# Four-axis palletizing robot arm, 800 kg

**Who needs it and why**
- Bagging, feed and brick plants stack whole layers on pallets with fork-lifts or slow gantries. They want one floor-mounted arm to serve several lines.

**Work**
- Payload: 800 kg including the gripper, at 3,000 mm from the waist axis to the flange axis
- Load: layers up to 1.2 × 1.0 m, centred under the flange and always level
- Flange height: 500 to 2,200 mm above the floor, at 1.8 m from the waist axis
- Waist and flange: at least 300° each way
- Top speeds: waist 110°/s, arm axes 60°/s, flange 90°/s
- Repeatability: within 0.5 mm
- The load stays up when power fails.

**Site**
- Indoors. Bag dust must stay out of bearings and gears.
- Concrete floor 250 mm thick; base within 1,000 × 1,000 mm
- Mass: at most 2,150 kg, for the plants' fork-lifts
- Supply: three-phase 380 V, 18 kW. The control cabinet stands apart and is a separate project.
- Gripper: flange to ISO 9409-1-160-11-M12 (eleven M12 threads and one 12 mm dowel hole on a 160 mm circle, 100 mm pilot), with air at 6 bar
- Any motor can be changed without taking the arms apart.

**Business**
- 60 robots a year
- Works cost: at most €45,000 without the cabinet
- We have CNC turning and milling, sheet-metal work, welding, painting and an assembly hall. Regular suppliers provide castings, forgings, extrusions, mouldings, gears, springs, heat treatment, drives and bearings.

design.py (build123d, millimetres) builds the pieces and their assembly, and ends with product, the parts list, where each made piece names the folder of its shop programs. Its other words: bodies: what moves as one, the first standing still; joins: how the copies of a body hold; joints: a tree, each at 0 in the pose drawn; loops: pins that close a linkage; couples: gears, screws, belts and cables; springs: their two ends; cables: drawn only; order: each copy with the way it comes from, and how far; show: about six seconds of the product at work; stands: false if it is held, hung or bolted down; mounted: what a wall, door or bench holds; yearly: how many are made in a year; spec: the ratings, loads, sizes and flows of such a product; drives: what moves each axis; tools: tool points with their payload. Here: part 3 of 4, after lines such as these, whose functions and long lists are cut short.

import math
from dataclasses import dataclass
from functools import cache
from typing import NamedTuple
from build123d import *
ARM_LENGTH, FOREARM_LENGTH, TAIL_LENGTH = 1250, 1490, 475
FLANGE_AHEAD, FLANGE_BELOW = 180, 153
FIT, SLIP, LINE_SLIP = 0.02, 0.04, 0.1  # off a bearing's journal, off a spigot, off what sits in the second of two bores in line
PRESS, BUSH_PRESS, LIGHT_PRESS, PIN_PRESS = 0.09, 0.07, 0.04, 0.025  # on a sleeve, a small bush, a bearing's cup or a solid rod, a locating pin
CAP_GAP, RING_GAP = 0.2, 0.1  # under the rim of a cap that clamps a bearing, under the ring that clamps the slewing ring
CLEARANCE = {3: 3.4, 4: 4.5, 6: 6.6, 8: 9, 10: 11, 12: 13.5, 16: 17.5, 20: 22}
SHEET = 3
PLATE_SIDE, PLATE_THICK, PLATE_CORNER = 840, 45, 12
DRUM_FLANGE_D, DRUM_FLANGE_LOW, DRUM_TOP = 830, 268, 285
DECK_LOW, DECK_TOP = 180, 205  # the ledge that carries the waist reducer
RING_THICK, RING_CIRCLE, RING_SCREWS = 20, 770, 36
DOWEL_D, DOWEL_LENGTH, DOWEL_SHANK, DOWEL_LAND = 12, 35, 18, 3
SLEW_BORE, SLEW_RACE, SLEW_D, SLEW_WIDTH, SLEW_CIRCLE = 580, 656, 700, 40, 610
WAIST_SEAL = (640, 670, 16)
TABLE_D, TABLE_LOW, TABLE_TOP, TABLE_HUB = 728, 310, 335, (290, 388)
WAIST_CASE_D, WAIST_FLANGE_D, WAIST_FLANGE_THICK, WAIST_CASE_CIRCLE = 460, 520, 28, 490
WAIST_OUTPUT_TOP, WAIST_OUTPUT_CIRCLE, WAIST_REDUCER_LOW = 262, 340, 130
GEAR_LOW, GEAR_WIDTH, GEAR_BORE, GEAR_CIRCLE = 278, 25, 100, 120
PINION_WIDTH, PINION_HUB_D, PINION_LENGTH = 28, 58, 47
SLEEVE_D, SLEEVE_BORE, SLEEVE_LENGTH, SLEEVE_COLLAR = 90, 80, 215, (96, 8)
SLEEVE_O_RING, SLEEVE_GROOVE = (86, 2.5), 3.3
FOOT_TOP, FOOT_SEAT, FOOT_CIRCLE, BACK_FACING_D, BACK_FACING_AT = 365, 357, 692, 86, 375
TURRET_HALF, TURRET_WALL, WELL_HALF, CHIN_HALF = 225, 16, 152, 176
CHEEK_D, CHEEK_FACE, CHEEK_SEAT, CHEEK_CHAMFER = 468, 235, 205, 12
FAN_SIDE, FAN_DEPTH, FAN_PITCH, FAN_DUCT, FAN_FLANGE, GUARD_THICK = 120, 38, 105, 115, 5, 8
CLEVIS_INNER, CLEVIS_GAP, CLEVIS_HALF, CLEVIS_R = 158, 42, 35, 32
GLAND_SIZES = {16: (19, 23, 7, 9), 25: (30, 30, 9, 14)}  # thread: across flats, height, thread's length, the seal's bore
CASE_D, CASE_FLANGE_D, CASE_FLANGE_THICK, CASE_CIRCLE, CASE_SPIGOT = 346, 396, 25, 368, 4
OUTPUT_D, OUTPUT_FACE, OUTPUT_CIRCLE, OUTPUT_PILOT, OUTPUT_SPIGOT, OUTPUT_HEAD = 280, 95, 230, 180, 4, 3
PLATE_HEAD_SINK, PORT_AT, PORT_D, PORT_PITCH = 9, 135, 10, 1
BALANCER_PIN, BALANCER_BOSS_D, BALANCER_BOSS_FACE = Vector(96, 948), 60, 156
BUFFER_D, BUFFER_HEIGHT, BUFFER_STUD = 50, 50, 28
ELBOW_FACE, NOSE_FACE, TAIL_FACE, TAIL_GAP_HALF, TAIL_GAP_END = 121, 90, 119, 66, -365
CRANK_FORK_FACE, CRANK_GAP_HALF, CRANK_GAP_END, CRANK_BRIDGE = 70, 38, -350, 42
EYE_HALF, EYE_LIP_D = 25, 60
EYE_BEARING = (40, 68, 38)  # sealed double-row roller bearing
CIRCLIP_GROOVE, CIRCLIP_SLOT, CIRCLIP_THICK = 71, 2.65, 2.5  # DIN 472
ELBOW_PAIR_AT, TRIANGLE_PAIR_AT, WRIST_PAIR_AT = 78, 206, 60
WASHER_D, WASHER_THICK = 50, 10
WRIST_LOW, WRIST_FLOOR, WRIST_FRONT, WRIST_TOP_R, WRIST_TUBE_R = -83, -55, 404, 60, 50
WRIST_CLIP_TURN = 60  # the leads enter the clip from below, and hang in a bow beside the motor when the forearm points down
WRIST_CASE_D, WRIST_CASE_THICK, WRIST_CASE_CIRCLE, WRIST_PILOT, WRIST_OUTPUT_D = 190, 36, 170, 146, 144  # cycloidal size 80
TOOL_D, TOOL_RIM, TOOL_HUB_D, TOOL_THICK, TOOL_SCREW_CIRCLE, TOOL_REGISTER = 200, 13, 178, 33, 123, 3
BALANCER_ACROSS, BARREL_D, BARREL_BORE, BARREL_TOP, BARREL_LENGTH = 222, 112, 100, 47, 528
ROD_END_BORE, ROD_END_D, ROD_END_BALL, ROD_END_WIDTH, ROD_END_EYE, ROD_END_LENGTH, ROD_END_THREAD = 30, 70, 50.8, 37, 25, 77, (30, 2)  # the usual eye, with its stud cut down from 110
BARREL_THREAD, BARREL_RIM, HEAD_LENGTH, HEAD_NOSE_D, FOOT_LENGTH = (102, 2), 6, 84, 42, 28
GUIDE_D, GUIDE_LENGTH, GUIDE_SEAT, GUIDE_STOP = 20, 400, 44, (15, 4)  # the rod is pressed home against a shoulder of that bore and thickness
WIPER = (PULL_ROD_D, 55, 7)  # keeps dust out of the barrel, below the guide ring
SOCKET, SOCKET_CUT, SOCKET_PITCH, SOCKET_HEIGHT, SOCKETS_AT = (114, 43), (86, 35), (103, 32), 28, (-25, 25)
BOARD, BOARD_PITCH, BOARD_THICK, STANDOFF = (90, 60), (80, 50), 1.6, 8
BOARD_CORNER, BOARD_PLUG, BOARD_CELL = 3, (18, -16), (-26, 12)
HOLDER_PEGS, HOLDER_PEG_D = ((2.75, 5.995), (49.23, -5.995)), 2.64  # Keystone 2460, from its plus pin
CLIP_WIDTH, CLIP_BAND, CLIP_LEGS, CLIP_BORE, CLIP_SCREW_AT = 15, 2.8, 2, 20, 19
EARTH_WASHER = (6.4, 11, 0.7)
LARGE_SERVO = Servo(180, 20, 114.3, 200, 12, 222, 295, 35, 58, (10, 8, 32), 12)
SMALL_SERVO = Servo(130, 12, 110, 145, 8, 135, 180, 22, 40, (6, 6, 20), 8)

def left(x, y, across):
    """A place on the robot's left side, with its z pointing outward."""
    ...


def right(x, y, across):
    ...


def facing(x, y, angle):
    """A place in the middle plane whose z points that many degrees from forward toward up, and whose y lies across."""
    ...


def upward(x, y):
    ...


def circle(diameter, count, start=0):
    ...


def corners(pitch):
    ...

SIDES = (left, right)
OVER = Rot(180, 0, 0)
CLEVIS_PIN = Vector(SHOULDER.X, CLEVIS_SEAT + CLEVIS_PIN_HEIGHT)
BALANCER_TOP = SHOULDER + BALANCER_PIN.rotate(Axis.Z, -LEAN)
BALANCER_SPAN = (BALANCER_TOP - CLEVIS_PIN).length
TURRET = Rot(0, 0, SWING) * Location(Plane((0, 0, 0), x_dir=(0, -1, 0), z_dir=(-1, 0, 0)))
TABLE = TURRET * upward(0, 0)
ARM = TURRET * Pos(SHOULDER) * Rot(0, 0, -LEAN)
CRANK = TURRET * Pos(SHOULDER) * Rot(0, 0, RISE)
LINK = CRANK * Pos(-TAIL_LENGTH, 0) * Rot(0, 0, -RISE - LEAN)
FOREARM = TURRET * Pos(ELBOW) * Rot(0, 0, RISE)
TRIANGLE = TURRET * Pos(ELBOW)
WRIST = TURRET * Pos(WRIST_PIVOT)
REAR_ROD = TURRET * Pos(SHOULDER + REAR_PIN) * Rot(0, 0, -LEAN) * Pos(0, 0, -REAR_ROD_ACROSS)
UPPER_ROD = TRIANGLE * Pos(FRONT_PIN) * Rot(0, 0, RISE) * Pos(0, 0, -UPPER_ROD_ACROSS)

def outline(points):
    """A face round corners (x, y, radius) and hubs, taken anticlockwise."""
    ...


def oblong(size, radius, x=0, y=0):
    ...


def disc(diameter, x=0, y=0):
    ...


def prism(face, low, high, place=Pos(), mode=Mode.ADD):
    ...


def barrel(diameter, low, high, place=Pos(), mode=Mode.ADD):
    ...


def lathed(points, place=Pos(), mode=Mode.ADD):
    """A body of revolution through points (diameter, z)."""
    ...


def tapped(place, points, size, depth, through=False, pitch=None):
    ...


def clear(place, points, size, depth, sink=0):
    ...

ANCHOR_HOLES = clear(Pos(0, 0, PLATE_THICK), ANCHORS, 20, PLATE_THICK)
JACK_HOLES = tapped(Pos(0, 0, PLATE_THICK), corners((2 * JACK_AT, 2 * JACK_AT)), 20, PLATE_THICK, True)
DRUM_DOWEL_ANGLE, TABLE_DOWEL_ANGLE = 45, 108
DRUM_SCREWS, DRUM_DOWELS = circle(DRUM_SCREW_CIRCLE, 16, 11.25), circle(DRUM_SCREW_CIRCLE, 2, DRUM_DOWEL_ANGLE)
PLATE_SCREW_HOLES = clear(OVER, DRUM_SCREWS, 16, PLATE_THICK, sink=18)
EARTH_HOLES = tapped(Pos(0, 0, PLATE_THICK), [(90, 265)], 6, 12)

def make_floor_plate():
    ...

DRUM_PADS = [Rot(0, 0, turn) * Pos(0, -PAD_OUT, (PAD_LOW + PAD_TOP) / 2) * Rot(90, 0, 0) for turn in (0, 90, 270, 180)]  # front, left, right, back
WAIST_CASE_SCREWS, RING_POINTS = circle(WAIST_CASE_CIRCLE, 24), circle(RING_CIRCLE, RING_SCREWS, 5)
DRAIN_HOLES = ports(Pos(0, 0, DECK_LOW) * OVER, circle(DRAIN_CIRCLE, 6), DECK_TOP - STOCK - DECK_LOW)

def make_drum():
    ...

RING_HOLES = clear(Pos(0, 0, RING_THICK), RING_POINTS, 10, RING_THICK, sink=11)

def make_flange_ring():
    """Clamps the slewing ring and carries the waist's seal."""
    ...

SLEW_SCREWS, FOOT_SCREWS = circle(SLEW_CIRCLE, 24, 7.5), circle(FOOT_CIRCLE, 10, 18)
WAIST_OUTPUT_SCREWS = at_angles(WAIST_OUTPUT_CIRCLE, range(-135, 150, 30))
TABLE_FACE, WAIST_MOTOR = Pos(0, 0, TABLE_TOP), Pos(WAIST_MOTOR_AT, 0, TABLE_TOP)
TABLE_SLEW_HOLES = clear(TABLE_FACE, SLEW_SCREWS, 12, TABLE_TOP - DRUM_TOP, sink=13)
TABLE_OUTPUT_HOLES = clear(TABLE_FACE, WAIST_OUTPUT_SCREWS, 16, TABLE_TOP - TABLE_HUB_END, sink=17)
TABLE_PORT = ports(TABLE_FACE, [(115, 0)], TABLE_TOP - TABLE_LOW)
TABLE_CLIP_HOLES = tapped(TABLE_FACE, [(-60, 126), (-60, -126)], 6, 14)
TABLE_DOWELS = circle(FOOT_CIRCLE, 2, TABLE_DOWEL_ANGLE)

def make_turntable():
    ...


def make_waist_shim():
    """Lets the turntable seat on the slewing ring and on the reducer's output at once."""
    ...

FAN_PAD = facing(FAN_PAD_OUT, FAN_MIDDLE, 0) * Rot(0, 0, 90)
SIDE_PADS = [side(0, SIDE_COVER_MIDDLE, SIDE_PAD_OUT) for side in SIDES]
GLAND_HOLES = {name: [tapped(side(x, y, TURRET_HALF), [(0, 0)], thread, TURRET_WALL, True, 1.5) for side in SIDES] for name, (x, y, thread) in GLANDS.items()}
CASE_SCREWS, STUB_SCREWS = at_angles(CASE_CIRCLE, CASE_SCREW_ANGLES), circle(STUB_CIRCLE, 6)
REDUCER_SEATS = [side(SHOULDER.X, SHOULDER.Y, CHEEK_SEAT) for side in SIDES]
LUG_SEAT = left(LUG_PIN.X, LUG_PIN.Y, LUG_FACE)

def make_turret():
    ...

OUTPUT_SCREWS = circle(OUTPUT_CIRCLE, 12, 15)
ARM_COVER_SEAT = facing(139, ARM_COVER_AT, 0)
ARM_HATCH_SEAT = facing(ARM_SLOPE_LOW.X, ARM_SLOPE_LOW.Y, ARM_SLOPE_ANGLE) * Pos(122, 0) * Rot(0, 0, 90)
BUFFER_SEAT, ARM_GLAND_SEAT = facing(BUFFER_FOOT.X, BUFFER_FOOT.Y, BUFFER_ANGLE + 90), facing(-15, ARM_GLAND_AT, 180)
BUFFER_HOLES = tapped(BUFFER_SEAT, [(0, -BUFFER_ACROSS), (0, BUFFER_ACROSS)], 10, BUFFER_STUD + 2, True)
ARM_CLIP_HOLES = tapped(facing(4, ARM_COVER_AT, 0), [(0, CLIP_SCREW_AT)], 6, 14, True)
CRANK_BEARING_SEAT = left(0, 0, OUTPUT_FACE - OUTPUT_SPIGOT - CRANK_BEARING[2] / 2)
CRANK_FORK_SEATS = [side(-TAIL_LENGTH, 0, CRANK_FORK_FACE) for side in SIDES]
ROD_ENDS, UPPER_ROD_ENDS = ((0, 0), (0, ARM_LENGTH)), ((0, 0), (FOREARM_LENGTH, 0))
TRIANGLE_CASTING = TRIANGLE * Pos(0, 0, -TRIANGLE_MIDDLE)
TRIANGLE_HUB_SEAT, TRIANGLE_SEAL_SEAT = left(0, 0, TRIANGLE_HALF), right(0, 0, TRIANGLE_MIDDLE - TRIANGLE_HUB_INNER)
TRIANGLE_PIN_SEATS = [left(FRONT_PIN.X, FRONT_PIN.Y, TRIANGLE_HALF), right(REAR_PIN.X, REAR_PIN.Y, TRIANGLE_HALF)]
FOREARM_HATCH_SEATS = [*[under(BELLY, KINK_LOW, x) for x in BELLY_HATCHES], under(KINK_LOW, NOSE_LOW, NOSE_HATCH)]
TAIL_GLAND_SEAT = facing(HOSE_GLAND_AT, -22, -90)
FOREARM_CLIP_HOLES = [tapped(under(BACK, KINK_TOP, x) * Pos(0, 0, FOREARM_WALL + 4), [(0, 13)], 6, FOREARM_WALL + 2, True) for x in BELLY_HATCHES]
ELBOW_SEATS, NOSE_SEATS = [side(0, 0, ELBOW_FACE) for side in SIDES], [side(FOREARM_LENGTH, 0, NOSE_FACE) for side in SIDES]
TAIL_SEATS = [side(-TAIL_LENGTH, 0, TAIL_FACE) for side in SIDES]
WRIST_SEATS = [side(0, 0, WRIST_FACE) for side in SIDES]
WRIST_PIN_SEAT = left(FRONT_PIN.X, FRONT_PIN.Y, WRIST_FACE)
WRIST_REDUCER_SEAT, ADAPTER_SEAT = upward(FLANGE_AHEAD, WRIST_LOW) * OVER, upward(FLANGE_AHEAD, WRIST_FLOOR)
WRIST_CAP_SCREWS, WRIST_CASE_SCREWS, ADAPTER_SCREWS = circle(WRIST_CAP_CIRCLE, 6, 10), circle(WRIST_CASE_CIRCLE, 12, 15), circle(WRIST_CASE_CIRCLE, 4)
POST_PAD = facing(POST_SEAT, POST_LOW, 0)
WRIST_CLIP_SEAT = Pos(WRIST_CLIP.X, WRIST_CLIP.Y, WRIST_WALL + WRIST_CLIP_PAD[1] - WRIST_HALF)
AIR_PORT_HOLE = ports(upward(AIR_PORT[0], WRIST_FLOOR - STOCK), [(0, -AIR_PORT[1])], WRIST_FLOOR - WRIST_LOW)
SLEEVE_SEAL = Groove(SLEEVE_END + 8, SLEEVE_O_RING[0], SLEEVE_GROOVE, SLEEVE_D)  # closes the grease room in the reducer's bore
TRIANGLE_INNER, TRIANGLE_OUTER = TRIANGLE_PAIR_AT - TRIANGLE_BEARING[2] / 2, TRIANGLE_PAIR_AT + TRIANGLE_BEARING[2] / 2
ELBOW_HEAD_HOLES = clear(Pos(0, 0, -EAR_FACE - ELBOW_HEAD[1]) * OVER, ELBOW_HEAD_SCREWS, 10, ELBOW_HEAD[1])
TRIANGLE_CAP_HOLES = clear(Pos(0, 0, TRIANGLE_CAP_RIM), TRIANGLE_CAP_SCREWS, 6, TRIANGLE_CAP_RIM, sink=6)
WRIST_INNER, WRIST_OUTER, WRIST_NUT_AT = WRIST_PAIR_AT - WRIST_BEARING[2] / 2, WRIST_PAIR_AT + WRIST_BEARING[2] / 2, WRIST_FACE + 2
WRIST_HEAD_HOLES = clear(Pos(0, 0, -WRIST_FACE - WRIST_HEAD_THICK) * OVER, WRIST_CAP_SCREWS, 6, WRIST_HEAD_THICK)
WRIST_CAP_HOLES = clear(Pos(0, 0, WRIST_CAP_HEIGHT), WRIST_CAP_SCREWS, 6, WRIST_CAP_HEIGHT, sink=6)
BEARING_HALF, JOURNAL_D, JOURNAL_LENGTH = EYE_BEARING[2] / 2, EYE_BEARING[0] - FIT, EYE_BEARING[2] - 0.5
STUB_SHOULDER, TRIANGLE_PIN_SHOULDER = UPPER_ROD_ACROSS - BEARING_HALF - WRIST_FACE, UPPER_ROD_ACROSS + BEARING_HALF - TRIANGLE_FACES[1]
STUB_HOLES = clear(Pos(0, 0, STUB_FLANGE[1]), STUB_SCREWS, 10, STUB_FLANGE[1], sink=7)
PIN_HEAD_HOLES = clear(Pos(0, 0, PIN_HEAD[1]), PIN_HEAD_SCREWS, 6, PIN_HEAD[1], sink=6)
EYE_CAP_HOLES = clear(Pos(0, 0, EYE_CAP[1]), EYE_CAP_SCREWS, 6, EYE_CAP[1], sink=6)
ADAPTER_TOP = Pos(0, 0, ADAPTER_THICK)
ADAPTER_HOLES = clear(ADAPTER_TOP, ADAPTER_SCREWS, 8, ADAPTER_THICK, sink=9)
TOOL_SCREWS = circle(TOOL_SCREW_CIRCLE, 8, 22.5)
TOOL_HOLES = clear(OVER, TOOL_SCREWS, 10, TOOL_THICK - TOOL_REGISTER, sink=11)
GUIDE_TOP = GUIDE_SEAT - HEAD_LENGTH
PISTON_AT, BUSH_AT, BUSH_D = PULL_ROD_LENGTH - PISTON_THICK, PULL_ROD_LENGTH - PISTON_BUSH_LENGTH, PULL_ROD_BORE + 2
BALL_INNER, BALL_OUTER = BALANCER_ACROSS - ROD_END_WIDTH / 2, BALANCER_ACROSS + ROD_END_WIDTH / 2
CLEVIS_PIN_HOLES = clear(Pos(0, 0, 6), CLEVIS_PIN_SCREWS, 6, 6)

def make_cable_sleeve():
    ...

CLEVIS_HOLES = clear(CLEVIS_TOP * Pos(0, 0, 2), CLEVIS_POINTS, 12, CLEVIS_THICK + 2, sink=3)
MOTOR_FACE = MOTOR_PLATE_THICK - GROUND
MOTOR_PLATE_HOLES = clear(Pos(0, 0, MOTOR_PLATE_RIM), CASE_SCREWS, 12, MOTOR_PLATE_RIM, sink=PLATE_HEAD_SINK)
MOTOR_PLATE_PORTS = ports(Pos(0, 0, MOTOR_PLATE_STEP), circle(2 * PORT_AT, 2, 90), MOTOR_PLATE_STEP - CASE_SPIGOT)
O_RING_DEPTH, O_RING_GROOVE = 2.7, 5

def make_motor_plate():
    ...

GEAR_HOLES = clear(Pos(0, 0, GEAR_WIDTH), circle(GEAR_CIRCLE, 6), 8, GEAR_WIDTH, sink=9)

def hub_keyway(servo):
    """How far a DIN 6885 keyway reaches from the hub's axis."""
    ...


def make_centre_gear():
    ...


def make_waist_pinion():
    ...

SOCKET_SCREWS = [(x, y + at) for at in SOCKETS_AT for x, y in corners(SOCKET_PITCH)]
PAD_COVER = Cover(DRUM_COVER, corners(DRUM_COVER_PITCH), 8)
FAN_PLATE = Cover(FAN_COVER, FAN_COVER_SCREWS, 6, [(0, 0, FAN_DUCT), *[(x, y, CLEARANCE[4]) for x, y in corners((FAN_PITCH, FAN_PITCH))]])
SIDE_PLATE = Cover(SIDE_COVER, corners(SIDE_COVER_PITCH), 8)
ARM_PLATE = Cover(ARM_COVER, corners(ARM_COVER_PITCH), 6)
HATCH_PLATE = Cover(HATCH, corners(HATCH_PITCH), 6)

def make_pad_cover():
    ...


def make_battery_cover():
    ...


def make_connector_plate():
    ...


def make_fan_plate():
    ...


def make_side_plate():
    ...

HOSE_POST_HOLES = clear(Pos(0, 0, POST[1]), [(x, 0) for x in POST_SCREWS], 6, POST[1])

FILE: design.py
def make_battery_board():
    with BuildPart() as board:
        with BuildSketch():
            RectangleRounded(*BOARD, BOARD_CORNER)
            with Locations(corners(BOARD_PITCH)):
                Circle(3.2 / 2, mode=Mode.SUBTRACT)
            with Locations([(BOARD_CELL[0] + x, BOARD_CELL[1] + y) for x, y in HOLDER_PEGS]):
                Circle(HOLDER_PEG_D / 2, mode=Mode.SUBTRACT)
        extrude(amount=BOARD_THICK)
    return board.part


# Bought parts

def hex_socket(size, top, depth):
    with BuildSketch(Plane.XY.offset(top), mode=Mode.PRIVATE) as sketch:
        RegularPolygon(size / 2, 6, major_radius=False)
    extrude(sketch.sketch, amount=-depth, mode=Mode.SUBTRACT)


HEX_KEY = {3: 2.5, 4: 3, 6: 5, 8: 6, 10: 8, 12: 10, 16: 14, 20: 17}
CAP_HEAD = {3: 5.5, 4: 7, 6: 10, 8: 13, 10: 16, 12: 18, 16: 24, 20: 30}


@cache
def cap_screw(d, length):
    """ISO 4762."""
    with BuildPart() as screw:
        lathed([(0, -length), (d - 1.2, -length), (d, 0.6 - length), (d, 0), (CAP_HEAD[d], 0), (CAP_HEAD[d], 0.9 * d), (CAP_HEAD[d] - 0.2 * d, d), (0, d)])
        hex_socket(HEX_KEY[d], d, 0.55 * d)
    return screw.part


def make_anchor_screw():
    # It goes on for 155 mm into the foundation, and is drawn down to the floor's surface
    return cap_screw(20, PLATE_THICK)


@cache
def button_screw(d, length):
    """ISO 7380."""
    with BuildPart() as screw:
        lathed([(0, -length), (d - 1.2, -length), (d, 0.6 - length), (d, 0), (1.75 * d, 0), (1.75 * d, 0.1 * d), (1.45 * d, 0.34 * d), (0.85 * d, 0.55 * d), (0, 0.55 * d)])
        hex_socket(0.65 * d, 0.55 * d, 0.35 * d)
    return screw.part


@cache
def sunk_screw(d, length):
    """ISO 10642."""
    with BuildPart() as screw:
        lathed([(0, -length), (0.8 * d, -length), (d, 0.1 * d - length), (d, -0.62 * d), (2.24 * d, 0), (0, 0)])
        hex_socket(2 * d / 3, 0, 0.44 * d)
    return screw.part


def make_dowel():
    with BuildPart() as pin:
        barrel(DOWEL_D, 0, DOWEL_LENGTH)
    return pin.part


def make_diamond_pin():
    """Its head is relieved toward x, where the round dowel stands, and locates by two lands."""
    flank = [(DOWEL_LAND / 2, DOWEL_D / 2, 0), (DOWEL_D / 2 - 1, 0, 0), (DOWEL_LAND / 2, -DOWEL_D / 2, 0), (DOWEL_D, -DOWEL_D / 2, 0), (DOWEL_D, DOWEL_D / 2, 0)]
    with BuildPart() as pin:
        barrel(DOWEL_D + PIN_PRESS, 0, DOWEL_SHANK)
        barrel(DOWEL_D - FIT, DOWEL_SHANK, DOWEL_LENGTH)
        for turn in (0, 180):
            prism(outline(flank), DOWEL_SHANK, DOWEL_LENGTH, Rot(0, 0, turn), Mode.SUBTRACT)
    return pin.part


@cache
def hexagon(flats, bore, height):
    with BuildPart() as part:
        with BuildSketch():
            RegularPolygon(flats / 2, 6, major_radius=False)
            Circle(bore / 2, mode=Mode.SUBTRACT)
        extrude(amount=height)
    return part.part


@cache
def lock_nut(thread, outside, width, _):
    """DIN 981, with four spanner slots."""
    with BuildPart() as nut:
        lathed([(thread, 0), (outside - 9, 0), (outside, 3), (outside, width), (thread, width)])
        with PolarLocations(outside / 2, 4):
            Box(6, 7, 3 * width, mode=Mode.SUBTRACT)
    return nut.part


@cache
def lip_seal(bore, outside, width):
    """Its air side is z = 0; the lip is drawn as it sits on the shaft."""
    with BuildPart() as seal:
        lathed([(bore + 3, 0), (outside, 0), (outside, width), (outside - 4, width), (outside - 4, 2), (bore + 6, 2), (bore + 5, width - 1), (bore + 1, width - 1), (bore - LINE_SLIP, width - 3), (bore - LINE_SLIP, width - 4)])
    return seal.part


@cache
def bearing_ring(bore, outside, width, outer, share=1):
    """One ring of a double-row or crossed roller bearing, about its middle plane; the rollers go with the inner ring."""
    section, half, cup = (outside - bore) / 2, width / 2, round(width * share / 2, 0 if share < 1 else 1)
    wide, narrow = outside - 0.3 * section, outside - 0.75 * section
    with BuildPart() as part:
        if outer:
            lathed([(outside, -cup), (outside, cup), (wide, cup), (narrow, 0), (wide, -cup)])
        else:
            rib = bore + 0.9 * section
            shoulder = [(wide - 0.1, cup - 1), (rib, cup - 1), (rib, half), (bore, half)]
            lathed([*[(d, -z) for d, z in shoulder[::-1]], (narrow - 0.1, 0), *shoulder])
    return part.part


def make_wiper_ring():
    """A rod wiper in a steel case; its lip looks out of the barrel at z = 0."""
    rod, outside, width = WIPER
    with BuildPart() as wiper:
        lathed([(outside, 0), (outside, width), (rod + 1, width), (rod + 1, 4), (rod, 1), (rod, 0), (rod + 3, 0), (rod + 5, 4), (outside - 2, 4), (outside - 2, 0)])
    return wiper.part


def make_circlip():
    """DIN 472, sprung into its groove."""
    with BuildPart() as clip:
        barrel(CIRCLIP_GROOVE - 0.1, 0, CIRCLIP_THICK)
        barrel(CIRCLIP_GROOVE - 10, 0, CIRCLIP_THICK, Pos(0, -1), Mode.SUBTRACT)
        prism(oblong((10, 20), 0, 0, -CIRCLIP_GROOVE / 2), 0, CIRCLIP_THICK, mode=Mode.SUBTRACT)
    return clip.part


SLEW_TAPPED = tapped(Pos(0, 0, SLEW_WIDTH), SLEW_SCREWS, 12, 26)


def slewing_ring(outer):
    race, vee = SLEW_RACE + (0.1 if outer else -0.1), SLEW_WIDTH / 4
    with BuildPart() as part:
        side = SLEW_D if outer else SLEW_BORE
        lips = race + (2 if outer else -2)
        lathed([(side, 0), (lips, 0), (lips, vee), (race, vee), (race + 2 * vee, 2 * vee), (race, 3 * vee), (lips, 3 * vee), (lips, SLEW_WIDTH), (side, SLEW_WIDTH)])
        if not outer:
            SLEW_TAPPED.cut()
    return part.part


def reducer_body(outside, bore, band, cuts, inner):
    """The case or the output carrier of a cycloidal reducer: the carrier's band is the main bearings, which hold it in the case."""
    gap = -0.2 if inner else 0
    race = [(bore + gap, band[0] - gap), (bore + 20 + gap, band[0] - gap), (bore + 20 + gap, band[1] + gap), (bore + gap, band[1] + gap)]
    with BuildPart() as part:
        lathed(outside + race)
        for feature in cuts:
            feature.cut()
    return part.part


# Waist reducer: z = 0 is its flange's underside.
WAIST_LOW, WAIST_HIGH, WAIST_GEAR_SEAT = WAIST_REDUCER_LOW - DECK_TOP, WAIST_OUTPUT_TOP - DECK_TOP, GEAR_LOW - DECK_TOP
WAIST_CASE_HOLES = clear(Pos(0, 0, WAIST_FLANGE_THICK), WAIST_CASE_SCREWS, 12, WAIST_FLANGE_THICK)
WAIST_OUTPUT_TAPPED = tapped(Pos(0, 0, WAIST_HIGH), WAIST_OUTPUT_SCREWS, 16, 30)
WAIST_INPUT_TAPPED = tapped(Pos(0, 0, WAIST_GEAR_SEAT), GEAR_HOLES.points, 8, 18)
WAIST_CARRIER_D, WAIST_INPUT_D, WAIST_BAND = 400, 136, (-50, 25)


def make_waist_reducer_case():
    body = WAIST_CASE_D - SLIP
    outside = [(WAIST_CARRIER_D, 45), (body, 45), (body, WAIST_FLANGE_THICK), (WAIST_FLANGE_D, WAIST_FLANGE_THICK), (WAIST_FLANGE_D, 0), (body, 0), (body, WAIST_LOW), (WAIST_CARRIER_D, WAIST_LOW)]
    return reducer_body(outside, WAIST_CARRIER_D, WAIST_BAND, [WAIST_CASE_HOLES], False)


def make_waist_reducer_output():
    d, hollow = WAIST_CARRIER_D - 0.2, [(0, 20), (16, 20), (16, -20), (0, -20), (0, WAIST_LOW + 12)]
    outside = [(d, WAIST_HIGH), (WAIST_INPUT_D, WAIST_HIGH), *[(WAIST_INPUT_D + more, z) for more, z in hollow], (SLEEVE_D, WAIST_LOW + 12), (SLEEVE_D, WAIST_LOW), (d, WAIST_LOW)]
    return reducer_body(outside, WAIST_CARRIER_D, WAIST_BAND, [WAIST_OUTPUT_TAPPED], True)


def make_waist_reducer_input():
    d, bore, nose = WAIST_INPUT_D - 0.1, SLEEVE_D + 2, GEAR_BORE - SLIP
    with BuildPart() as part:
        lathed([(bore, -55), (d, -55), (d, -19.9), (d + 16, -19.9), (d + 16, 19.9), (d, 19.9), (d, WAIST_GEAR_SEAT), (nose, WAIST_GEAR_SEAT), (nose, WAIST_GEAR_SEAT + 15), (bore, WAIST_GEAR_SEAT + 15)])
        WAIST_INPUT_TAPPED.cut()
    return part.part


# Shoulder reducer: z = 0 is its seat in the cheek, and z points toward the motor.
OUTPUT_END, CASE_END, CASE_BACK = OUTPUT_FACE - CHEEK_SEAT, WELL_HALF - CHEEK_SEAT, CASE_FLANGE_THICK + CASE_SPIGOT
OUTPUT_HOLES = clear(Pos(0, 0, 20), OUTPUT_SCREWS, 16, 20 - OUTPUT_END, sink=20 - OUTPUT_HEAD)
SHOULDER_BAND = (-38, 6)


def make_shoulder_reducer_case():
    body, bore = CASE_D - SLIP, OUTPUT_D + 0.2
    outside = [(bore, CASE_BACK), (body, CASE_BACK), (body, CASE_FLANGE_THICK), (CASE_FLANGE_D, CASE_FLANGE_THICK), (CASE_FLANGE_D, 0), (body, 0), (body, CASE_END), (bore, CASE_END)]
    return reducer_body(outside, bore, SHOULDER_BAND, [clear(Pos(0, 0, CASE_FLANGE_THICK), CASE_SCREWS, 12, CASE_FLANGE_THICK)], False)


def make_shoulder_reducer_output():
    pilot, nose = OUTPUT_PILOT - SLIP, OUTPUT_END - OUTPUT_SPIGOT
    outside = [(OUTPUT_D, 20), (57, 20), (57, -32), (0, -32), (0, nose + 3), (pilot - 24, nose + 3), (pilot - 24, nose), (pilot, nose), (pilot, OUTPUT_END), (OUTPUT_D, OUTPUT_END)]
    return reducer_body(outside, OUTPUT_D + 0.2, SHOULDER_BAND, [OUTPUT_HOLES], True)


# Wrist reducer: z = 0 is its seat under the housing, and z points down.
WRIST_OUTPUT_END = FLANGE_BELOW + WRIST_LOW - TOOL_THICK + TOOL_REGISTER
WRIST_CASE_HOLES = clear(Pos(0, 0, WRIST_CASE_THICK), WRIST_CASE_SCREWS, 8, WRIST_CASE_THICK, sink=9)
WRIST_OUTPUT_TAPPED = tapped(Pos(0, 0, WRIST_OUTPUT_END), TOOL_SCREWS, 10, 17)


def make_wrist_reducer_case():
    pilot, wide = WRIST_PILOT - SLIP, WRIST_OUTPUT_D + 0.2
    with BuildPart() as part:
        lathed([(120, -20), (pilot, -20), (pilot, 0), (WRIST_CASE_D, 0), (WRIST_CASE_D, WRIST_CASE_THICK), (wide, WRIST_CASE_THICK), (wide, 14), (120, 14), (120, 6), (130, 6), (130, -10), (120, -10)])
        WRIST_CASE_HOLES.cut()
    return part.part


def make_wrist_reducer_output():
    face = WRIST_OUTPUT_D - SLIP
    with BuildPart() as part:
        lathed([(0, 22), (37, 22), (37, -18), (119.8, -18), (119.8, -9.9), (129.8, -9.9), (129.8, 5.9), (119.8, 5.9), (119.8, 14.1), (face, 14.1), (face, WRIST_OUTPUT_END), (0, WRIST_OUTPUT_END)])
        WRIST_OUTPUT_TAPPED.cut()
    return part.part


# Motors: z = 0 is the flange's face, the shaft points to -z and the plugs to -y.
SHAFT_COLLAR = 12
INPUT_REACH = {LARGE_SERVO: 32, SMALL_SERVO: 18}


def key_middle(servo):
    return -(SHAFT_COLLAR + servo.shaft_length) / 2


def shaft_tapped(servo):
    return tapped(Pos(0, 0, -servo.shaft_length) * OVER, [(0, 0)], servo.end_screw, 2 * servo.end_screw + 2)


def motor_holes(servo):
    return clear(Pos(0, 0, servo.flange), circle(servo.circle, 4, 45), servo.screw, servo.flange)


def plugs(servo):
    """The mouths of the power plug, an elbow that looks away from the flange, and of the encoder plug."""
    return Vector(0, -0.75 * servo.side, 0.72 * servo.body + 0.2 * servo.side), Vector(0, -0.5 * servo.side, servo.length - 0.16 * servo.side)


@cache
def motor_case(servo):
    side, rotor, (power, signal) = servo.side, 0.62 * servo.side, plugs(servo)
    notch, cap, plug = side - 2 * (servo.circle / 2 / math.sqrt(2) - servo.screw - 1), 0.7 * side, 0.2 * side
    with BuildPart() as case:
        prism(oblong((side, side), side / 12), 0, servo.flange)
        barrel(servo.pilot - SLIP, -3, 0)
        for start, end, less in ((servo.flange, 0.62 * servo.body, 8), (0.62 * servo.body + 3, servo.body, 2), (servo.flange, servo.body, 14)):
            with BuildSketch(Plane.XY.offset(start)):
                Rectangle(side - less, side - less)
                with Locations(corners((side, side))):
                    RectangleRounded(notch, notch, servo.screw, mode=Mode.SUBTRACT)
            extrude(amount=end - start)
        prism(oblong((cap, cap), side / 14), servo.body, servo.length)
        if servo is LARGE_SERVO:
            prism(oblong((cap / 3, 24), 2, 0, cap / 2 + 6), servo.length - 12, servo.length - 2)
        barrel(plug, 0, -power.Y + plug / 2, Pos(0, 0, power.Z - plug) * Rot(90, 0, 0))
        barrel(0.9 * plug, power.Z - plug, power.Z, Pos(0, power.Y))
        barrel(0.6 * plug, 0, -signal.Y, Pos(0, 0, signal.Z) * Rot(90, 0, 0))
        journal = servo.shaft + 5.1
        lathed([(0, -3), (journal, -3), (journal, 24), (rotor + 2, 24), (rotor + 2, 0.7 * servo.body), (journal, 0.7 * servo.body), (journal, servo.body + 21), (0, servo.body + 21)], mode=Mode.SUBTRACT)
        motor_holes(servo).cut()
    return case.part


@cache
def motor_key(servo):
    """DIN 6885 A, as it lies in the motor's shaft."""
    width, height, length = servo.key
    with BuildPart() as key:
        with BuildSketch(Plane.YZ.offset(servo.shaft / 2 - 0.625 * height)):
            with Locations((0, key_middle(servo))):
                SlotOverall(length, width, rotation=90)
        extrude(amount=height)
    return key.part


@cache
def motor_rotor(servo):
    rotor, journal, shaft = 0.62 * servo.side, servo.shaft + 5, servo.shaft - FIT
    with BuildPart() as part:
        lathed([(0, -servo.shaft_length), (shaft, -servo.shaft_length), (shaft, -SHAFT_COLLAR), (journal, -SHAFT_COLLAR), (journal, 24.1), (rotor, 24.1), (rotor, 0.7 * servo.body - 0.1),
                (journal, 0.7 * servo.body - 0.1), (journal, servo.body + 20), (0, servo.body + 20)])
        add(motor_key(servo), mode=Mode.SUBTRACT)
        shaft_tapped(servo).cut()
    return part.part


@cache
def input_gear(servo):
    """The reducer's input gear, as it sits on the motor's shaft."""
    hub, seat, end = 1.6 * servo.shaft, -servo.shaft_length - 1, -servo.shaft_length - INPUT_REACH[servo]
    with BuildPart() as gear:
        lathed([(servo.shaft, -SHAFT_COLLAR), (hub, -SHAFT_COLLAR), (hub, seat - 6), (servo.shaft + 5, seat - 6), (servo.shaft + 5, end), (CLEARANCE[servo.end_screw], end), (CLEARANCE[servo.end_screw], seat), (servo.shaft, seat)])
        prism(oblong((hub_keyway(servo), servo.key[0]), 0, hub_keyway(servo) / 2), seat, -SHAFT_COLLAR, mode=Mode.SUBTRACT)
    return gear.part

@cache
def rod_end(ball):
    """The ball's middle is the origin, its bore runs along y and the stud points to -z."""
    across = Rot(90, 0, 0)
    with BuildPart() as part:
        if ball:
            Sphere(ROD_END_BALL / 2 - 0.05)
            barrel(ROD_END_D, -ROD_END_WIDTH / 2, ROD_END_WIDTH / 2, across, Mode.INTERSECT)
            barrel(ROD_END_BORE, -ROD_END_WIDTH, ROD_END_WIDTH, across, Mode.SUBTRACT)
        else:
            barrel(ROD_END_D, -ROD_END_EYE / 2, ROD_END_EYE / 2, across)
            barrel(ROD_END_THREAD[0], -ROD_END_LENGTH, 4 - ROD_END_D / 2)
            Sphere(ROD_END_BALL / 2, mode=Mode.SUBTRACT)
    return part.part


def make_fan_frame():
    """Its inlet's face is z = 0; it lies below, and blows toward -z."""
    with BuildPart() as frame:
        barrel(FAN_SIDE, -FAN_DEPTH, 0)
        for top in (0, FAN_FLANGE - FAN_DEPTH):
            prism(oblong((FAN_SIDE, FAN_SIDE), 6), top - FAN_FLANGE, top)
        barrel(FAN_DUCT, -FAN_DEPTH, 0, mode=Mode.SUBTRACT)
        with Locations((0, 0, 2 - FAN_DEPTH)):
            Box(FAN_SIDE - 1, 5, 4)
            Box(5, FAN_SIDE - 1, 4)
        lathed([(0, -FAN_DEPTH), (54, -FAN_DEPTH), (54, 4 - FAN_DEPTH), (20, 4 - FAN_DEPTH), (20, -20), (40, -20), (40, -10), (0, -10)])
        clear(Pos(), corners((FAN_PITCH, FAN_PITCH)), 4, FAN_DEPTH).cut()
    return frame.part


def make_fan_rotor():
    with BuildPart() as rotor:
        with Locations([Rot(0, 0, 72 * k) * Pos(38, 0, -17) * Rot(40, 0, 0) for k in range(5)]):
            Box(34, 34, 1.5)
        lathed([(20.1, 5 - FAN_DEPTH), (54, 5 - FAN_DEPTH), (54, -2), (0, -2), (0, -9.9), (40.1, -9.9), (40.1, -20.1), (20.1, -20.1)])
    return rotor.part


def make_fan_guard():
    side = FAN_SIDE + 6
    with BuildPart() as guard:
        prism(oblong((side, side), 4), 0, GUARD_THICK)
        for diameter in range(26, FAN_DUCT + 1, 18):
            prism(disc(diameter) - disc(diameter - 12), 0, GUARD_THICK, mode=Mode.SUBTRACT)
        with Locations((0, 0, GUARD_THICK / 2)):
            Box(side - 2, 4, GUARD_THICK)
            Box(4, side - 2, GUARD_THICK)
        clear(Pos(0, 0, GUARD_THICK), corners((FAN_PITCH, FAN_PITCH)), 4, GUARD_THICK).cut()
    return guard.part


def make_socket():
    """A size 16 B bulkhead housing with its insert."""
    with BuildPart() as socket:
        prism(oblong(SOCKET, 4), 0, 4)
        prism(oblong((SOCKET[0] - 22, SOCKET[1]), 5), 4, SOCKET_HEIGHT)
        prism(oblong((SOCKET_CUT[0] - 2, SOCKET_CUT[1] - 2), 3), -20, 0)
        prism(oblong((SOCKET_CUT[0] - 2, SOCKET_CUT[1]), 3), 12, SOCKET_HEIGHT, mode=Mode.SUBTRACT)
        clear(Pos(0, 0, 4), corners(SOCKET_PITCH), 4, 4).cut()
    return socket.part


@cache
def gland(thread):
    flats, height, length, bore = GLAND_SIZES[thread]
    with BuildPart() as part:
        add(hexagon(flats, bore, 6))
        lathed([(bore, -length), (thread, -length), (thread, 0), (flats - 1, 0), (flats - 1, height - 5), (bore + 4, height), (bore, height)])
    return part.part


PORT_SCREW_LENGTH, FITTING_THREAD, FITTING_HEIGHT, FITTING_BORE, HOSE_D = 8, 6, 21, 6, 8


def make_port_screw():
    """DIN 906: it seals in its thread and sits flush."""
    with BuildPart() as screw:
        barrel(PORT_D, -PORT_SCREW_LENGTH, 0)
        hex_socket(5, 0, 4)
    return screw.part


def make_air_fitting():
    with BuildPart() as fitting:
        add(hexagon(14, HOSE_D + 1, 5))
        lathed([(FITTING_BORE, -FITTING_THREAD), (PORT_D, -FITTING_THREAD), (PORT_D, 0), (13.8, 0), (13.8, FITTING_HEIGHT - 2.5), (12, FITTING_HEIGHT - 2.5), (12, FITTING_HEIGHT),
                (HOSE_D + 0.2, FITTING_HEIGHT), (HOSE_D + 0.2, 2.5), (FITTING_BORE, 2.5)])
    return fitting.part


def make_buffer():
    with BuildPart() as buffer:
        lathed([(0, -BUFFER_STUD), (10, -BUFFER_STUD), (10, 0), (BUFFER_D, 0), (BUFFER_D, BUFFER_HEIGHT - 6), (BUFFER_D - 12, BUFFER_HEIGHT), (0, BUFFER_HEIGHT)])
    return buffer.part


CLIP_LOOP = Pos(0, -CLIP_SCREW_AT, CLIP_BORE / 2 + CLIP_BAND)


def make_clip():
    """A rubber-lined P-clip: its screw is at the origin, and its loop lies along x on the -y side."""
    loop = CLIP_LOOP * Rot(0, 90, 0)
    with BuildPart() as clip:
        barrel(CLIP_BORE + 2 * CLIP_BAND, -CLIP_WIDTH / 2, CLIP_WIDTH / 2, loop)
        prism(oblong((CLIP_WIDTH, CLIP_SCREW_AT + 10), 0, 0, 2.5 - CLIP_SCREW_AT / 2), 0, CLIP_LEGS)
        barrel(CLIP_BORE, -CLIP_WIDTH, CLIP_WIDTH, loop, Mode.SUBTRACT)
        barrel(CLEARANCE[6], 0, CLIP_LEGS, mode=Mode.SUBTRACT)
    return clip.part


def make_earth_terminal():
    with BuildPart() as terminal:
        lathed([(6.4, 0), (12, 0), (12, 1), (6.4, 1)])
        prism(oblong((12, 5), 0, 10), 0, 1)
        barrel(6.6, 14, 28, Pos(0, 0, 3.4) * Rot(0, 90, 0))
    return terminal.part


def make_earth_washer():
    """DIN 6798 A, pressed flat."""
    bore, outside, thick = EARTH_WASHER
    with BuildPart() as washer:
        prism(disc(outside) - disc(bore), 0, thick)
    return washer.part


def o_ring(bore, cord):
    with BuildPart() as seal:
        Torus((bore + cord) / 2, cord / 2)
    return seal.part


# Where every copy stands, and the body that carries it

def on(body, *places):
    return [(body, place) for place in places]


def seated(holders, *holes):
    """A screw's head in each of these holes, for every copy of the piece that has them."""
    return [(body, place * head) for body, place in holders for each in holes for head in each.heads()]


def moved(holders, step):
    return [(body, place * step) for body, place in holders]


def covered(holders, cover):
    return [(body, place * Pos(x, y, SHEET)) for body, place in holders for x, y in cover.screws]


BALANCER_RUN = BALANCER_TOP - CLEVIS_PIN
BALANCER_SLANT = math.degrees(math.atan2(BALANCER_RUN.Y, BALANCER_RUN.X))
BALANCERS = {side: TURRET * Pos(0, 0, way * BALANCER_ACROSS) * facing(CLEVIS_PIN.X, CLEVIS_PIN.Y, BALANCER_SLANT) for side, way in (("left", -1), ("right", 1))}
HEAD_AT = BALANCER_SPAN - BARREL_TOP
FOOT_AT = HEAD_AT - BARREL_LENGTH


def in_balancers(body, step):
    return [(f"{side} {body}", frame * step) for side, frame in BALANCERS.items()]


def dowel_places(k):
    return (on("base", Pos(*DRUM_DOWELS[k], PLATE_THICK - DOWEL_SHANK) * Rot(0, 0, DRUM_DOWEL_ANGLE))
            + on("turret", TABLE * Pos(*TABLE_DOWELS[k], TABLE_TOP - DOWEL_SHANK) * Rot(0, 0, TABLE_DOWEL_ANGLE)))


PLUGS_DOWN = Rot(0, 0, 180)
SHOULDER_FACES = [TURRET * seat * Pos(0, 0, CASE_FLANGE_THICK + MOTOR_FACE) for seat in REDUCER_SEATS]
LARGE_MOTORS = [TABLE * WAIST_MOTOR * Rot(0, 0, 90), SHOULDER_FACES[0] * PLUGS_DOWN, SHOULDER_FACES[1]]
WRIST_MOTOR = WRIST * ADAPTER_SEAT * ADAPTER_TOP * Rot(0, 0, 90)
FAN_OUTLET = TURRET * FAN_PAD * Pos(0, 0, -FAN_DEPTH) * OVER
ELBOW_AXIS, WRIST_AXIS = ARM * left(0, ARM_LENGTH, 0), WRIST * left(0, 0, 0)
EYES = [("link", LINK * Pos(x, y)) for x, y in ROD_ENDS] + [("rear rod", REAR_ROD * Pos(x, y)) for x, y in ROD_ENDS] + [("upper rod", UPPER_ROD * Pos(x, y)) for x, y in UPPER_ROD_ENDS]
EYE_CARRIERS = ("crank", "forearm", "turret", "triangle", "triangle", "wrist")

PLACES = {
    "Floor plate": on("base", Pos()),
    "Drum": on("base", Pos()),
    "Flange ring": on("base", Pos(0, 0, DRUM_TOP)),
    "Pad cover": on("base", *DRUM_PADS[:2]),
    "Battery cover": on("base", DRUM_PADS[2]),
    "Connector plate": on("base", DRUM_PADS[3]),
    "Battery board": on("base", DRUM_PADS[2] * Pos(0, 0, -STANDOFF) * OVER),
    "Standoff": on("base", *[DRUM_PADS[2] * Pos(x, y, -STANDOFF) for x, y in corners(BOARD_PITCH)]),
    "Socket": on("base", *[DRUM_PADS[3] * Pos(0, at, SHEET) for at in SOCKETS_AT]),
    "Earth terminal": on("base", *EARTH_HOLES.places()),
    "Earth washer": on("base", *EARTH_HOLES.places(1)),
    "Dowel": dowel_places(0),
    "Diamond pin": dowel_places(1),
    "Waist reducer case": on("base", Pos(0, 0, DECK_TOP)),
    "Waist reducer output": on("turret", TABLE * Pos(0, 0, DECK_TOP)),
    "Waist reducer input": on("waist gear", TABLE * Pos(0, 0, DECK_TOP)),
    "Slewing outer ring": on("base", Pos(0, 0, DRUM_TOP - SLEW_WIDTH)),
    "Slewing inner ring": on("turret", TABLE * Pos(0, 0, DRUM_TOP - SLEW_WIDTH)),
    "Waist seal": on("base", Pos(0, 0, DRUM_TOP + RING_THICK - 1) * OVER),
    "Centre gear": on("waist gear", TABLE * Pos(0, 0, GEAR_LOW)),
    "Waist pinion": on("waist rotor", TABLE * WAIST_MOTOR * Pos(0, 0, -SHAFT_COLLAR - PINION_LENGTH)),
    "Turntable": on("turret", TABLE),
    "Waist shim": on("turret", TABLE * Pos(0, 0, WAIST_OUTPUT_TOP)),
    "Cable sleeve": on("turret", TABLE * TABLE_FACE),
    "Sleeve O-ring": on("turret", TABLE * TABLE_FACE * Pos(0, 0, SLEEVE_SEAL.z)),
    "Turret": on("turret", TURRET),
    "Fan plate": on("turret", TURRET * FAN_PAD),
    "Fan frame": on("turret", TURRET * FAN_PAD),
    "Fan rotor": on("fan", TURRET * FAN_PAD),
    "Fan guard": on("turret", TURRET * FAN_PAD * Pos(0, 0, SHEET), FAN_OUTLET),
    "Side plate": on("turret", *[TURRET * pad for pad in SIDE_PADS]),
    "Power gland": on("turret", *[TURRET * holes.place for holes in GLAND_HOLES["power"]]),
    "Small gland": on("turret", *[TURRET * holes.place for holes in GLAND_HOLES["signal"]]) + on("lower arm", ARM * ARM_GLAND_SEAT) + on("forearm", FOREARM * TAIL_GLAND_SEAT),
    "Cable clip": on("turret", *[TABLE * place * Rot(0, 0, turn) for place, turn in zip(TABLE_CLIP_HOLES.places(), (180, 0))]) + on("lower arm", ARM * ARM_CLIP_HOLES.places()[0])
    + on("forearm", *[FOREARM * holes.places()[0] for holes in FOREARM_CLIP_HOLES]) + on("wrist", WRIST * WRIST_CLIP_SEAT * Rot(0, 0, WRIST_CLIP_TURN)),
    "Shoulder reducer case": on("turret", *[TURRET * seat for seat in REDUCER_SEATS]),
    "Shoulder reducer output": on("lower arm", ARM * left(0, 0, CHEEK_SEAT)) + on("crank", CRANK * right(0, 0, CHEEK_SEAT)),
    "Motor plate": on("turret", *[TURRET * seat * Pos(0, 0, CASE_FLANGE_THICK) for seat in REDUCER_SEATS]),
    "Large motor": on("turret", *LARGE_MOTORS),
    "Large rotor": on("waist rotor", TABLE * WAIST_MOTOR) + on("shoulder rotor", SHOULDER_FACES[0]) + on("crank rotor", SHOULDER_FACES[1]),
    "Lower arm": on("lower arm", ARM),
    "Arm plate": on("lower arm", ARM * ARM_COVER_SEAT),
    "Hatch plate": on("lower arm", ARM * ARM_HATCH_SEAT) + on("forearm", *[FOREARM * seat for seat in FOREARM_HATCH_SEATS]),
    "Buffer": on("lower arm", *[ARM * place for place in BUFFER_HOLES.places()]),
    "Crank": on("crank", CRANK),
    "Crank bearing outer": on("lower arm", ARM * CRANK_BEARING_SEAT),
    "Crank bearing inner": on("crank", CRANK * CRANK_BEARING_SEAT),
    "Drive link": on("link", LINK),
    "Crank pin": on("crank", CRANK * CRANK_FORK_SEATS[0]),
    "Crank sleeve": on("crank", CRANK * right(-TAIL_LENGTH, 0, 0)),
    "Forearm": on("forearm", FOREARM),
    "Tail pin": on("forearm", FOREARM * TAIL_SEATS[0]),
    "Tail sleeve": on("forearm", FOREARM * right(-TAIL_LENGTH, 0, 0)),
    "Elbow shaft": on("lower arm", ELBOW_AXIS),
    "Elbow spacer": on("lower arm", ELBOW_AXIS),
    "Elbow sleeve": on("lower arm", ELBOW_AXIS),
    "Elbow nut": on("lower arm", ELBOW_AXIS * Pos(0, 0, TRIANGLE_OUTER)),
    "Elbow bearing cups": on("forearm", *[FOREARM * side(0, 0, ELBOW_PAIR_AT) for side in SIDES]),
    "Elbow bearing cones": on("lower arm", *[ARM * side(0, ARM_LENGTH, ELBOW_PAIR_AT) for side in SIDES]),
    "Elbow seal": on("forearm", *[FOREARM * seat * OVER for seat in ELBOW_SEATS]),
    "Triangle": on("triangle", TRIANGLE_CASTING),
    "Triangle bearing cups": on("triangle", TRIANGLE * left(0, 0, TRIANGLE_PAIR_AT)),
    "Triangle bearing cones": on("lower arm", ELBOW_AXIS * Pos(0, 0, TRIANGLE_PAIR_AT)),
    "Triangle seal": on("triangle", TRIANGLE_CASTING * TRIANGLE_SEAL_SEAT * OVER),
    "Triangle cap": on("triangle", TRIANGLE_CASTING * TRIANGLE_HUB_SEAT * Pos(0, 0, CAP_GAP)),
    "Triangle pin": on("triangle", *[TRIANGLE_CASTING * seat for seat in TRIANGLE_PIN_SEATS]),
    "Stub pin": on("turret", TURRET * LUG_SEAT) + on("wrist", WRIST * WRIST_PIN_SEAT),
    "Rear rod": on("rear rod", REAR_ROD),
    "Upper rod": on("upper rod", UPPER_ROD),
    "Eye cover": on("upper rod", UPPER_ROD * left(FOREARM_LENGTH, 0, EYE_HALF)),
    "Eye bearing outer": EYES,
    "Eye bearing inner": [(body, place) for body, (_, place) in zip(EYE_CARRIERS, EYES)],
    "Circlip": moved(EYES, left(0, 0, BEARING_HALF)),
    "Wrist housing": on("wrist", WRIST),
    "Wrist shaft": on("wrist", WRIST_AXIS),
    "Wrist spacer": on("wrist", WRIST_AXIS),
    "Wrist sleeve": on("wrist", WRIST_AXIS),
    "Wrist nut": on("wrist", WRIST_AXIS * Pos(0, 0, WRIST_NUT_AT)),
    "Wrist cap": on("wrist", WRIST * WRIST_SEATS[0]),
    "Wrist bearing cups": on("forearm", *[FOREARM * side(FOREARM_LENGTH, 0, WRIST_PAIR_AT) for side in SIDES]),
    "Wrist bearing cones": on("wrist", *[WRIST * side(0, 0, WRIST_PAIR_AT) for side in SIDES]),
    "Wrist seal": on("forearm", *[FOREARM * seat * OVER for seat in NOSE_SEATS]),
    "Hose post": on("wrist", WRIST * POST_PAD),
    "Air fitting": on("wrist", WRIST * AIR_PORT_HOLE.places()[0]),
    "Wrist adapter": on("wrist", WRIST * ADAPTER_SEAT),
    "Wrist motor": on("wrist", WRIST_MOTOR),
    "Wrist rotor": on("flange rotor", WRIST_MOTOR),
    "Wrist reducer case": on("wrist", WRIST * WRIST_REDUCER_SEAT),
    "Wrist reducer output": on("flange", WRIST * WRIST_REDUCER_SEAT),
    "Tool flange": on("flange", WRIST * upward(FLANGE_AHEAD, -FLANGE_BELOW)),
    "Clevis": on("turret", TURRET * Pos(CLEVIS_PIN) * Pos(0, 0, -BALANCER_ACROSS), TURRET * Pos(CLEVIS_PIN) * Rot(0, 180, 0) * Pos(0, 0, -BALANCER_ACROSS)),
    "Balancer shaft": on("lower arm", ARM * left(BALANCER_PIN.X, BALANCER_PIN.Y, 0)),
    "Balancer spacer": on("lower arm", *[ARM * side(BALANCER_PIN.X, BALANCER_PIN.Y, 0) for side in SIDES]),
    "Barrel": in_balancers("barrel", Pos(0, 0, FOOT_AT + BARREL_RIM)),
    "Barrel head": in_balancers("barrel", Pos(0, 0, HEAD_AT)),
    "Barrel foot": in_balancers("barrel", Pos(0, 0, FOOT_AT)),
    "Guide ring": in_balancers("barrel", Pos(0, 0, FOOT_AT + WIPER[2])),
    "Wiper ring": in_balancers("barrel", Pos(0, 0, FOOT_AT)),
    "Guide rod": in_balancers("barrel", Pos(0, 0, HEAD_AT + GUIDE_TOP - GUIDE_LENGTH)),
    "Outer spring": in_balancers("barrel", Pos(0, 0, FOOT_AT + FOOT_LENGTH)),
    "Inner spring": in_balancers("barrel", Pos(0, 0, FOOT_AT + FOOT_LENGTH)),
    "Pull rod": in_balancers("pull rod", Pos(0, 0, BARREL_TOP)),
    "Piston": in_balancers("pull rod", Pos(0, 0, BARREL_TOP + PISTON_AT)),
    "Piston bush": in_balancers("pull rod", Pos(0, 0, BARREL_TOP + BUSH_AT)),
    "Upper eye": in_balancers("barrel", Pos(0, 0, BALANCER_SPAN)),
    "Eye nut": in_balancers("barrel", Pos(0, 0, HEAD_AT)) + in_balancers("pull rod", Pos(0, 0, BARREL_TOP) * OVER),
    "Upper ball": on("lower arm", *[frame * Pos(0, 0, BALANCER_SPAN) for frame in BALANCERS.values()]),
    "Lower eye": in_balancers("pull rod", OVER),
    "Lower ball": on("turret", *[frame * OVER for frame in BALANCERS.values()]),
}
PLACES |= {
    "Anchor screw": seated(PLACES["Floor plate"], ANCHOR_HOLES),
    "Clevis bolt": moved(PLACES["Clevis"], left(0, 0, CLEVIS_HALF)),
    "O-ring": moved(PLACES["Motor plate"], Pos(0, 0, CASE_SPIGOT + O_RING_DEPTH / 2)),
    "Motor O-ring": moved(PLACES["Motor plate"], Pos(0, 0, MOTOR_FACE - O_RING_DEPTH / 2)),
    "Port screw": seated(PLACES["Turntable"], TABLE_PORT) + seated(PLACES["Motor plate"], MOTOR_PLATE_PORTS) + seated(PLACES["Drum"], DRAIN_HOLES),
    "Large key": PLACES["Large rotor"],
    "Wrist key": PLACES["Wrist rotor"],
    "Shoulder input gear": PLACES["Large rotor"][1:],
    "Wrist input gear": PLACES["Wrist rotor"],
    "Fan nut": [("turret", face * Pos(x, y, -FAN_FLANGE) * OVER) for face in (TURRET * FAN_PAD, FAN_OUTLET) for x, y in corners((FAN_PITCH, FAN_PITCH))],
    "Socket nut": on("base", *[DRUM_PADS[3] * Pos(x, y) * OVER for x, y in SOCKET_SCREWS]),
    "End washer": moved(PLACES["Waist pinion"], OVER) + moved(PLACES["Crank sleeve"], Pos(0, 0, CRANK_FORK_FACE + 2)) + moved(PLACES["Tail sleeve"], Pos(0, 0, TAIL_FACE + 2))
    + moved(PLACES["Stub pin"], Pos(0, 0, STUB_SHOULDER + EYE_BEARING[2])) + moved(PLACES["Triangle pin"], Pos(0, 0, TRIANGLE_PIN_SHOULDER - EYE_BEARING[2]) * OVER)
    + moved(PLACES["Balancer spacer"], Pos(0, 0, BALL_OUTER)),
}

CAP, BUTTON, SUNK = "ISO4762", "ISO7380", "ISO10642"
JACK_LENGTH = 50
# Screws so named come coated with thread lock. The rest, but for jack, anchor and earth screws, get it at assembly; it seals those that reach a grease room.
# The flat joints of the waist's grease room get liquid flange sealant
SCREWS = {
    "Jack screw": (CAP, 20, JACK_LENGTH, on("base", *[Pos(x, y, JACK_LENGTH) for x, y in JACK_HOLES.points if x > 0])),
    "Drum screw": (CAP, 16, 50, seated(PLACES["Floor plate"], PLATE_SCREW_HOLES)),
    "Earth screw": (CAP, 6, 10, moved(PLACES["Earth washer"], Pos(0, 0, EARTH_WASHER[2]))),
    "Waist case screw": (CAP, 12, 50, seated(PLACES["Waist reducer case"], WAIST_CASE_HOLES)),
    "Ring screw": (CAP, 10, 25, seated(PLACES["Flange ring"], RING_HOLES)),
    "Gear screw": (CAP, 8, 30, seated(PLACES["Centre gear"], GEAR_HOLES)),
    "Slewing screw": (CAP, 12, 60, seated(PLACES["Turntable"], TABLE_SLEW_HOLES)),
    "Waist output screw": (CAP, 16, 80, seated(PLACES["Turntable"], TABLE_OUTPUT_HOLES)),
    "Foot screw": (CAP, 16, 45, on("turret", *[TABLE * Pos(x, y, FOOT_SEAT) for x, y in FOOT_SCREWS])),
    "Large motor screw": (CAP, 12, 40, seated(PLACES["Large motor"], motor_holes(LARGE_SERVO))),
    "Shoulder case screw": (CAP, 12, 60, seated(PLACES["Motor plate"], MOTOR_PLATE_HOLES)),
    "Shoulder output screw": (CAP, 16, 140, seated(PLACES["Shoulder reducer output"], OUTPUT_HOLES)),
    "Shoulder gear screw": (CAP, 12, 50, moved(PLACES["Shoulder input gear"], Pos(0, 0, -LARGE_SERVO.shaft_length - INPUT_REACH[LARGE_SERVO]) * OVER)),
    "Elbow screw": (CAP, 10, 30, seated(PLACES["Elbow shaft"], ELBOW_HEAD_HOLES)),
    "Pin screw, thread lock": (CAP, 6, 16, seated(PLACES["Crank pin"] + PLACES["Tail pin"] + PLACES["Triangle pin"], PIN_HEAD_HOLES)),
    "Stub screw": (CAP, 10, 25, seated(PLACES["Stub pin"], STUB_HOLES)),
    "Washer screw": (SUNK, 12, 30, moved(PLACES["End washer"], Pos(0, 0, WASHER_THICK))),
    "Cap screw, thread lock": (CAP, 6, 16, seated(PLACES["Triangle cap"], TRIANGLE_CAP_HOLES) + seated(PLACES["Eye cover"], EYE_CAP_HOLES)),
    "Wrist pivot screw": (CAP, 6, 25, seated(PLACES["Wrist shaft"], WRIST_HEAD_HOLES) + seated(PLACES["Wrist cap"], WRIST_CAP_HOLES)),
    "Wrist case screw": (CAP, 8, 40, seated(PLACES["Wrist reducer case"], WRIST_CASE_HOLES)),
    "Adapter screw": (CAP, 8, 25, seated(PLACES["Wrist adapter"], ADAPTER_HOLES)),
    "Wrist motor screw": (CAP, 8, 25, seated(PLACES["Wrist motor"], motor_holes(SMALL_SERVO))),
    "Wrist gear screw": (CAP, 8, 30, moved(PLACES["Wrist input gear"], Pos(0, 0, -SMALL_SERVO.shaft_length - INPUT_REACH[SMALL_SERVO]) * OVER)),
    "Tool flange screw": (CAP, 10, 30, seated(PLACES["Tool flange"], TOOL_HOLES)),
    "Post screw": (CAP, 6, 25, seated(PLACES["Hose post"], HOSE_POST_HOLES)),
    "Clevis screw": (CAP, 12, 40, seated(PLACES["Clevis"], CLEVIS_HOLES)),
    "Clevis bolt screw": (CAP, 6, 16, seated(PLACES["Clevis bolt"], CLEVIS_PIN_HOLES)),
    "Large cover screw, thread lock": (BUTTON, 8, 16, covered(on("base", *DRUM_PADS), PAD_COVER) + covered(PLACES["Side plate"], SIDE_PLATE)),
    "Small cover screw, thread lock": (BUTTON, 6, 12, covered(PLACES["Fan plate"], FAN_PLATE) + covered(PLACES["Arm plate"], ARM_PLATE) + covered(PLACES["Hatch plate"], HATCH_PLATE)),
    "Clip screw": (BUTTON, 6, 12, moved(PLACES["Cable clip"], Pos(0, 0, CLIP_LEGS))),
    "Fan screw": (BUTTON, 4, 20, [(body, guard * Pos(x, y, GUARD_THICK)) for body, guard in PLACES["Fan guard"] for x, y in corners((FAN_PITCH, FAN_PITCH))]),
    "Socket screw": (CAP, 4, 12, on("base", *[DRUM_PADS[3] * Pos(x, y, SHEET + 4) for x, y in SOCKET_SCREWS])),
    "Board screw": (BUTTON, 3, 6, moved(PLACES["Standoff"], Pos(0, 0, STANDOFF + SHEET)) + moved(PLACES["Standoff"], Pos(0, 0, -BOARD_THICK) * OVER)),
}
PLACES |= {name: screw[3] for name, screw in SCREWS.items()}


def make_screw(name):
    standard, d, length, _ = SCREWS[name]
    return {CAP: cap_screw, BUTTON: button_screw, SUNK: sunk_screw}[standard](d, length)


def at(name):
    return [place for _, place in PLACES[name]]


if __name__ == "__main__":
    assembly = Compound(children=[
        *[place * make_floor_plate() for place in at("Floor plate")],  # Floor plate
        *[place * make_drum() for place in at("Drum")],  # Drum
        *[place * make_flange_ring() for place in at("Flange ring")],  # Flange ring
        *[place * make_pad_cover() for place in at("Pad cover")],  # Pad cover
        *[place * make_battery_cover() for place in at("Battery cover")],  # Battery cover
        *[place * make_connector_plate() for place in at("Connector plate")],  # Connector plate
        *[place * make_battery_board() for place in at("Battery board")],  # Battery board
        *[place * hexagon(5.5, 3, STANDOFF) for place in at("Standoff")],  # Standoff
        *[place * make_socket() for place in at("Socket")],  # Socket
        *[place * make_earth_terminal() for place in at("Earth terminal")],  # Earth terminal
        *[place * make_earth_washer() for place in at("Earth washer")],  # Earth washer
        *[place * make_dowel() for place in at("Dowel")],  # Dowel
        *[place * make_diamond_pin() for place in at("Diamond pin")],  # Diamond pin
        *[place * make_waist_reducer_case() for place in at("Waist reducer case")],  # Waist reducer case
        *[place * make_waist_reducer_output() for place in at("Waist reducer output")],  # Waist reducer output
        *[place * make_waist_reducer_input() for place in at("Waist reducer input")],  # Waist reducer input
        *[place * slewing_ring(True) for place in at("Slewing outer ring")],  # Slewing outer ring
        *[place * slewing_ring(False) for place in at("Slewing inner ring")],  # Slewing inner ring
        *[place * lip_seal(*WAIST_SEAL) for place in at("Waist seal")],  # Waist seal
        *[place * make_centre_gear() for place in at("Centre gear")],  # Centre gear
        *[place * make_waist_pinion() for place in at("Waist pinion")],  # Waist pinion
        *[place * make_turntable() for place in at("Turntable")],  # Turntable
        *[place * make_waist_shim() for place in at("Waist shim")],  # Waist shim
        *[place * make_cable_sleeve() for place in at("Cable sleeve")],  # Cable sleeve
        *[place * o_ring(*SLEEVE_O_RING) for place in at("Sleeve O-ring")],  # Sleeve O-ring
        *[place * make_turret() for place in at("Turret")],  # Turret
        *[place * make_fan_plate() for place in at("Fan plate")],  # Fan plate
        *[place * make_fan_frame() for place in at("Fan frame")],  # Fan frame
        *[place * make_fan_rotor() for place in at("Fan rotor")],  # Fan rotor
        *[place * make_fan_guard() for place in at("Fan guard")],  # Fan guard
        *[place * make_side_plate() for place in at("Side plate")],  # Side plate
        *[place * gland(25) for place in at("Power gland")],  # Power gland
        *[place * gland(16) for place in at("Small gland")],  # Small gland
        *[place * make_clip() for place in at("Cable clip")],  # Cable clip
        *[place * make_shoulder_reducer_case() for place in at("Shoulder reducer case")],  # Shoulder reducer case
        *[place * make_shoulder_reducer_output() for place in at("Shoulder reducer output")],  # Shoulder reducer output
        *[place * make_motor_plate() for place in at("Motor plate")],  # Motor plate
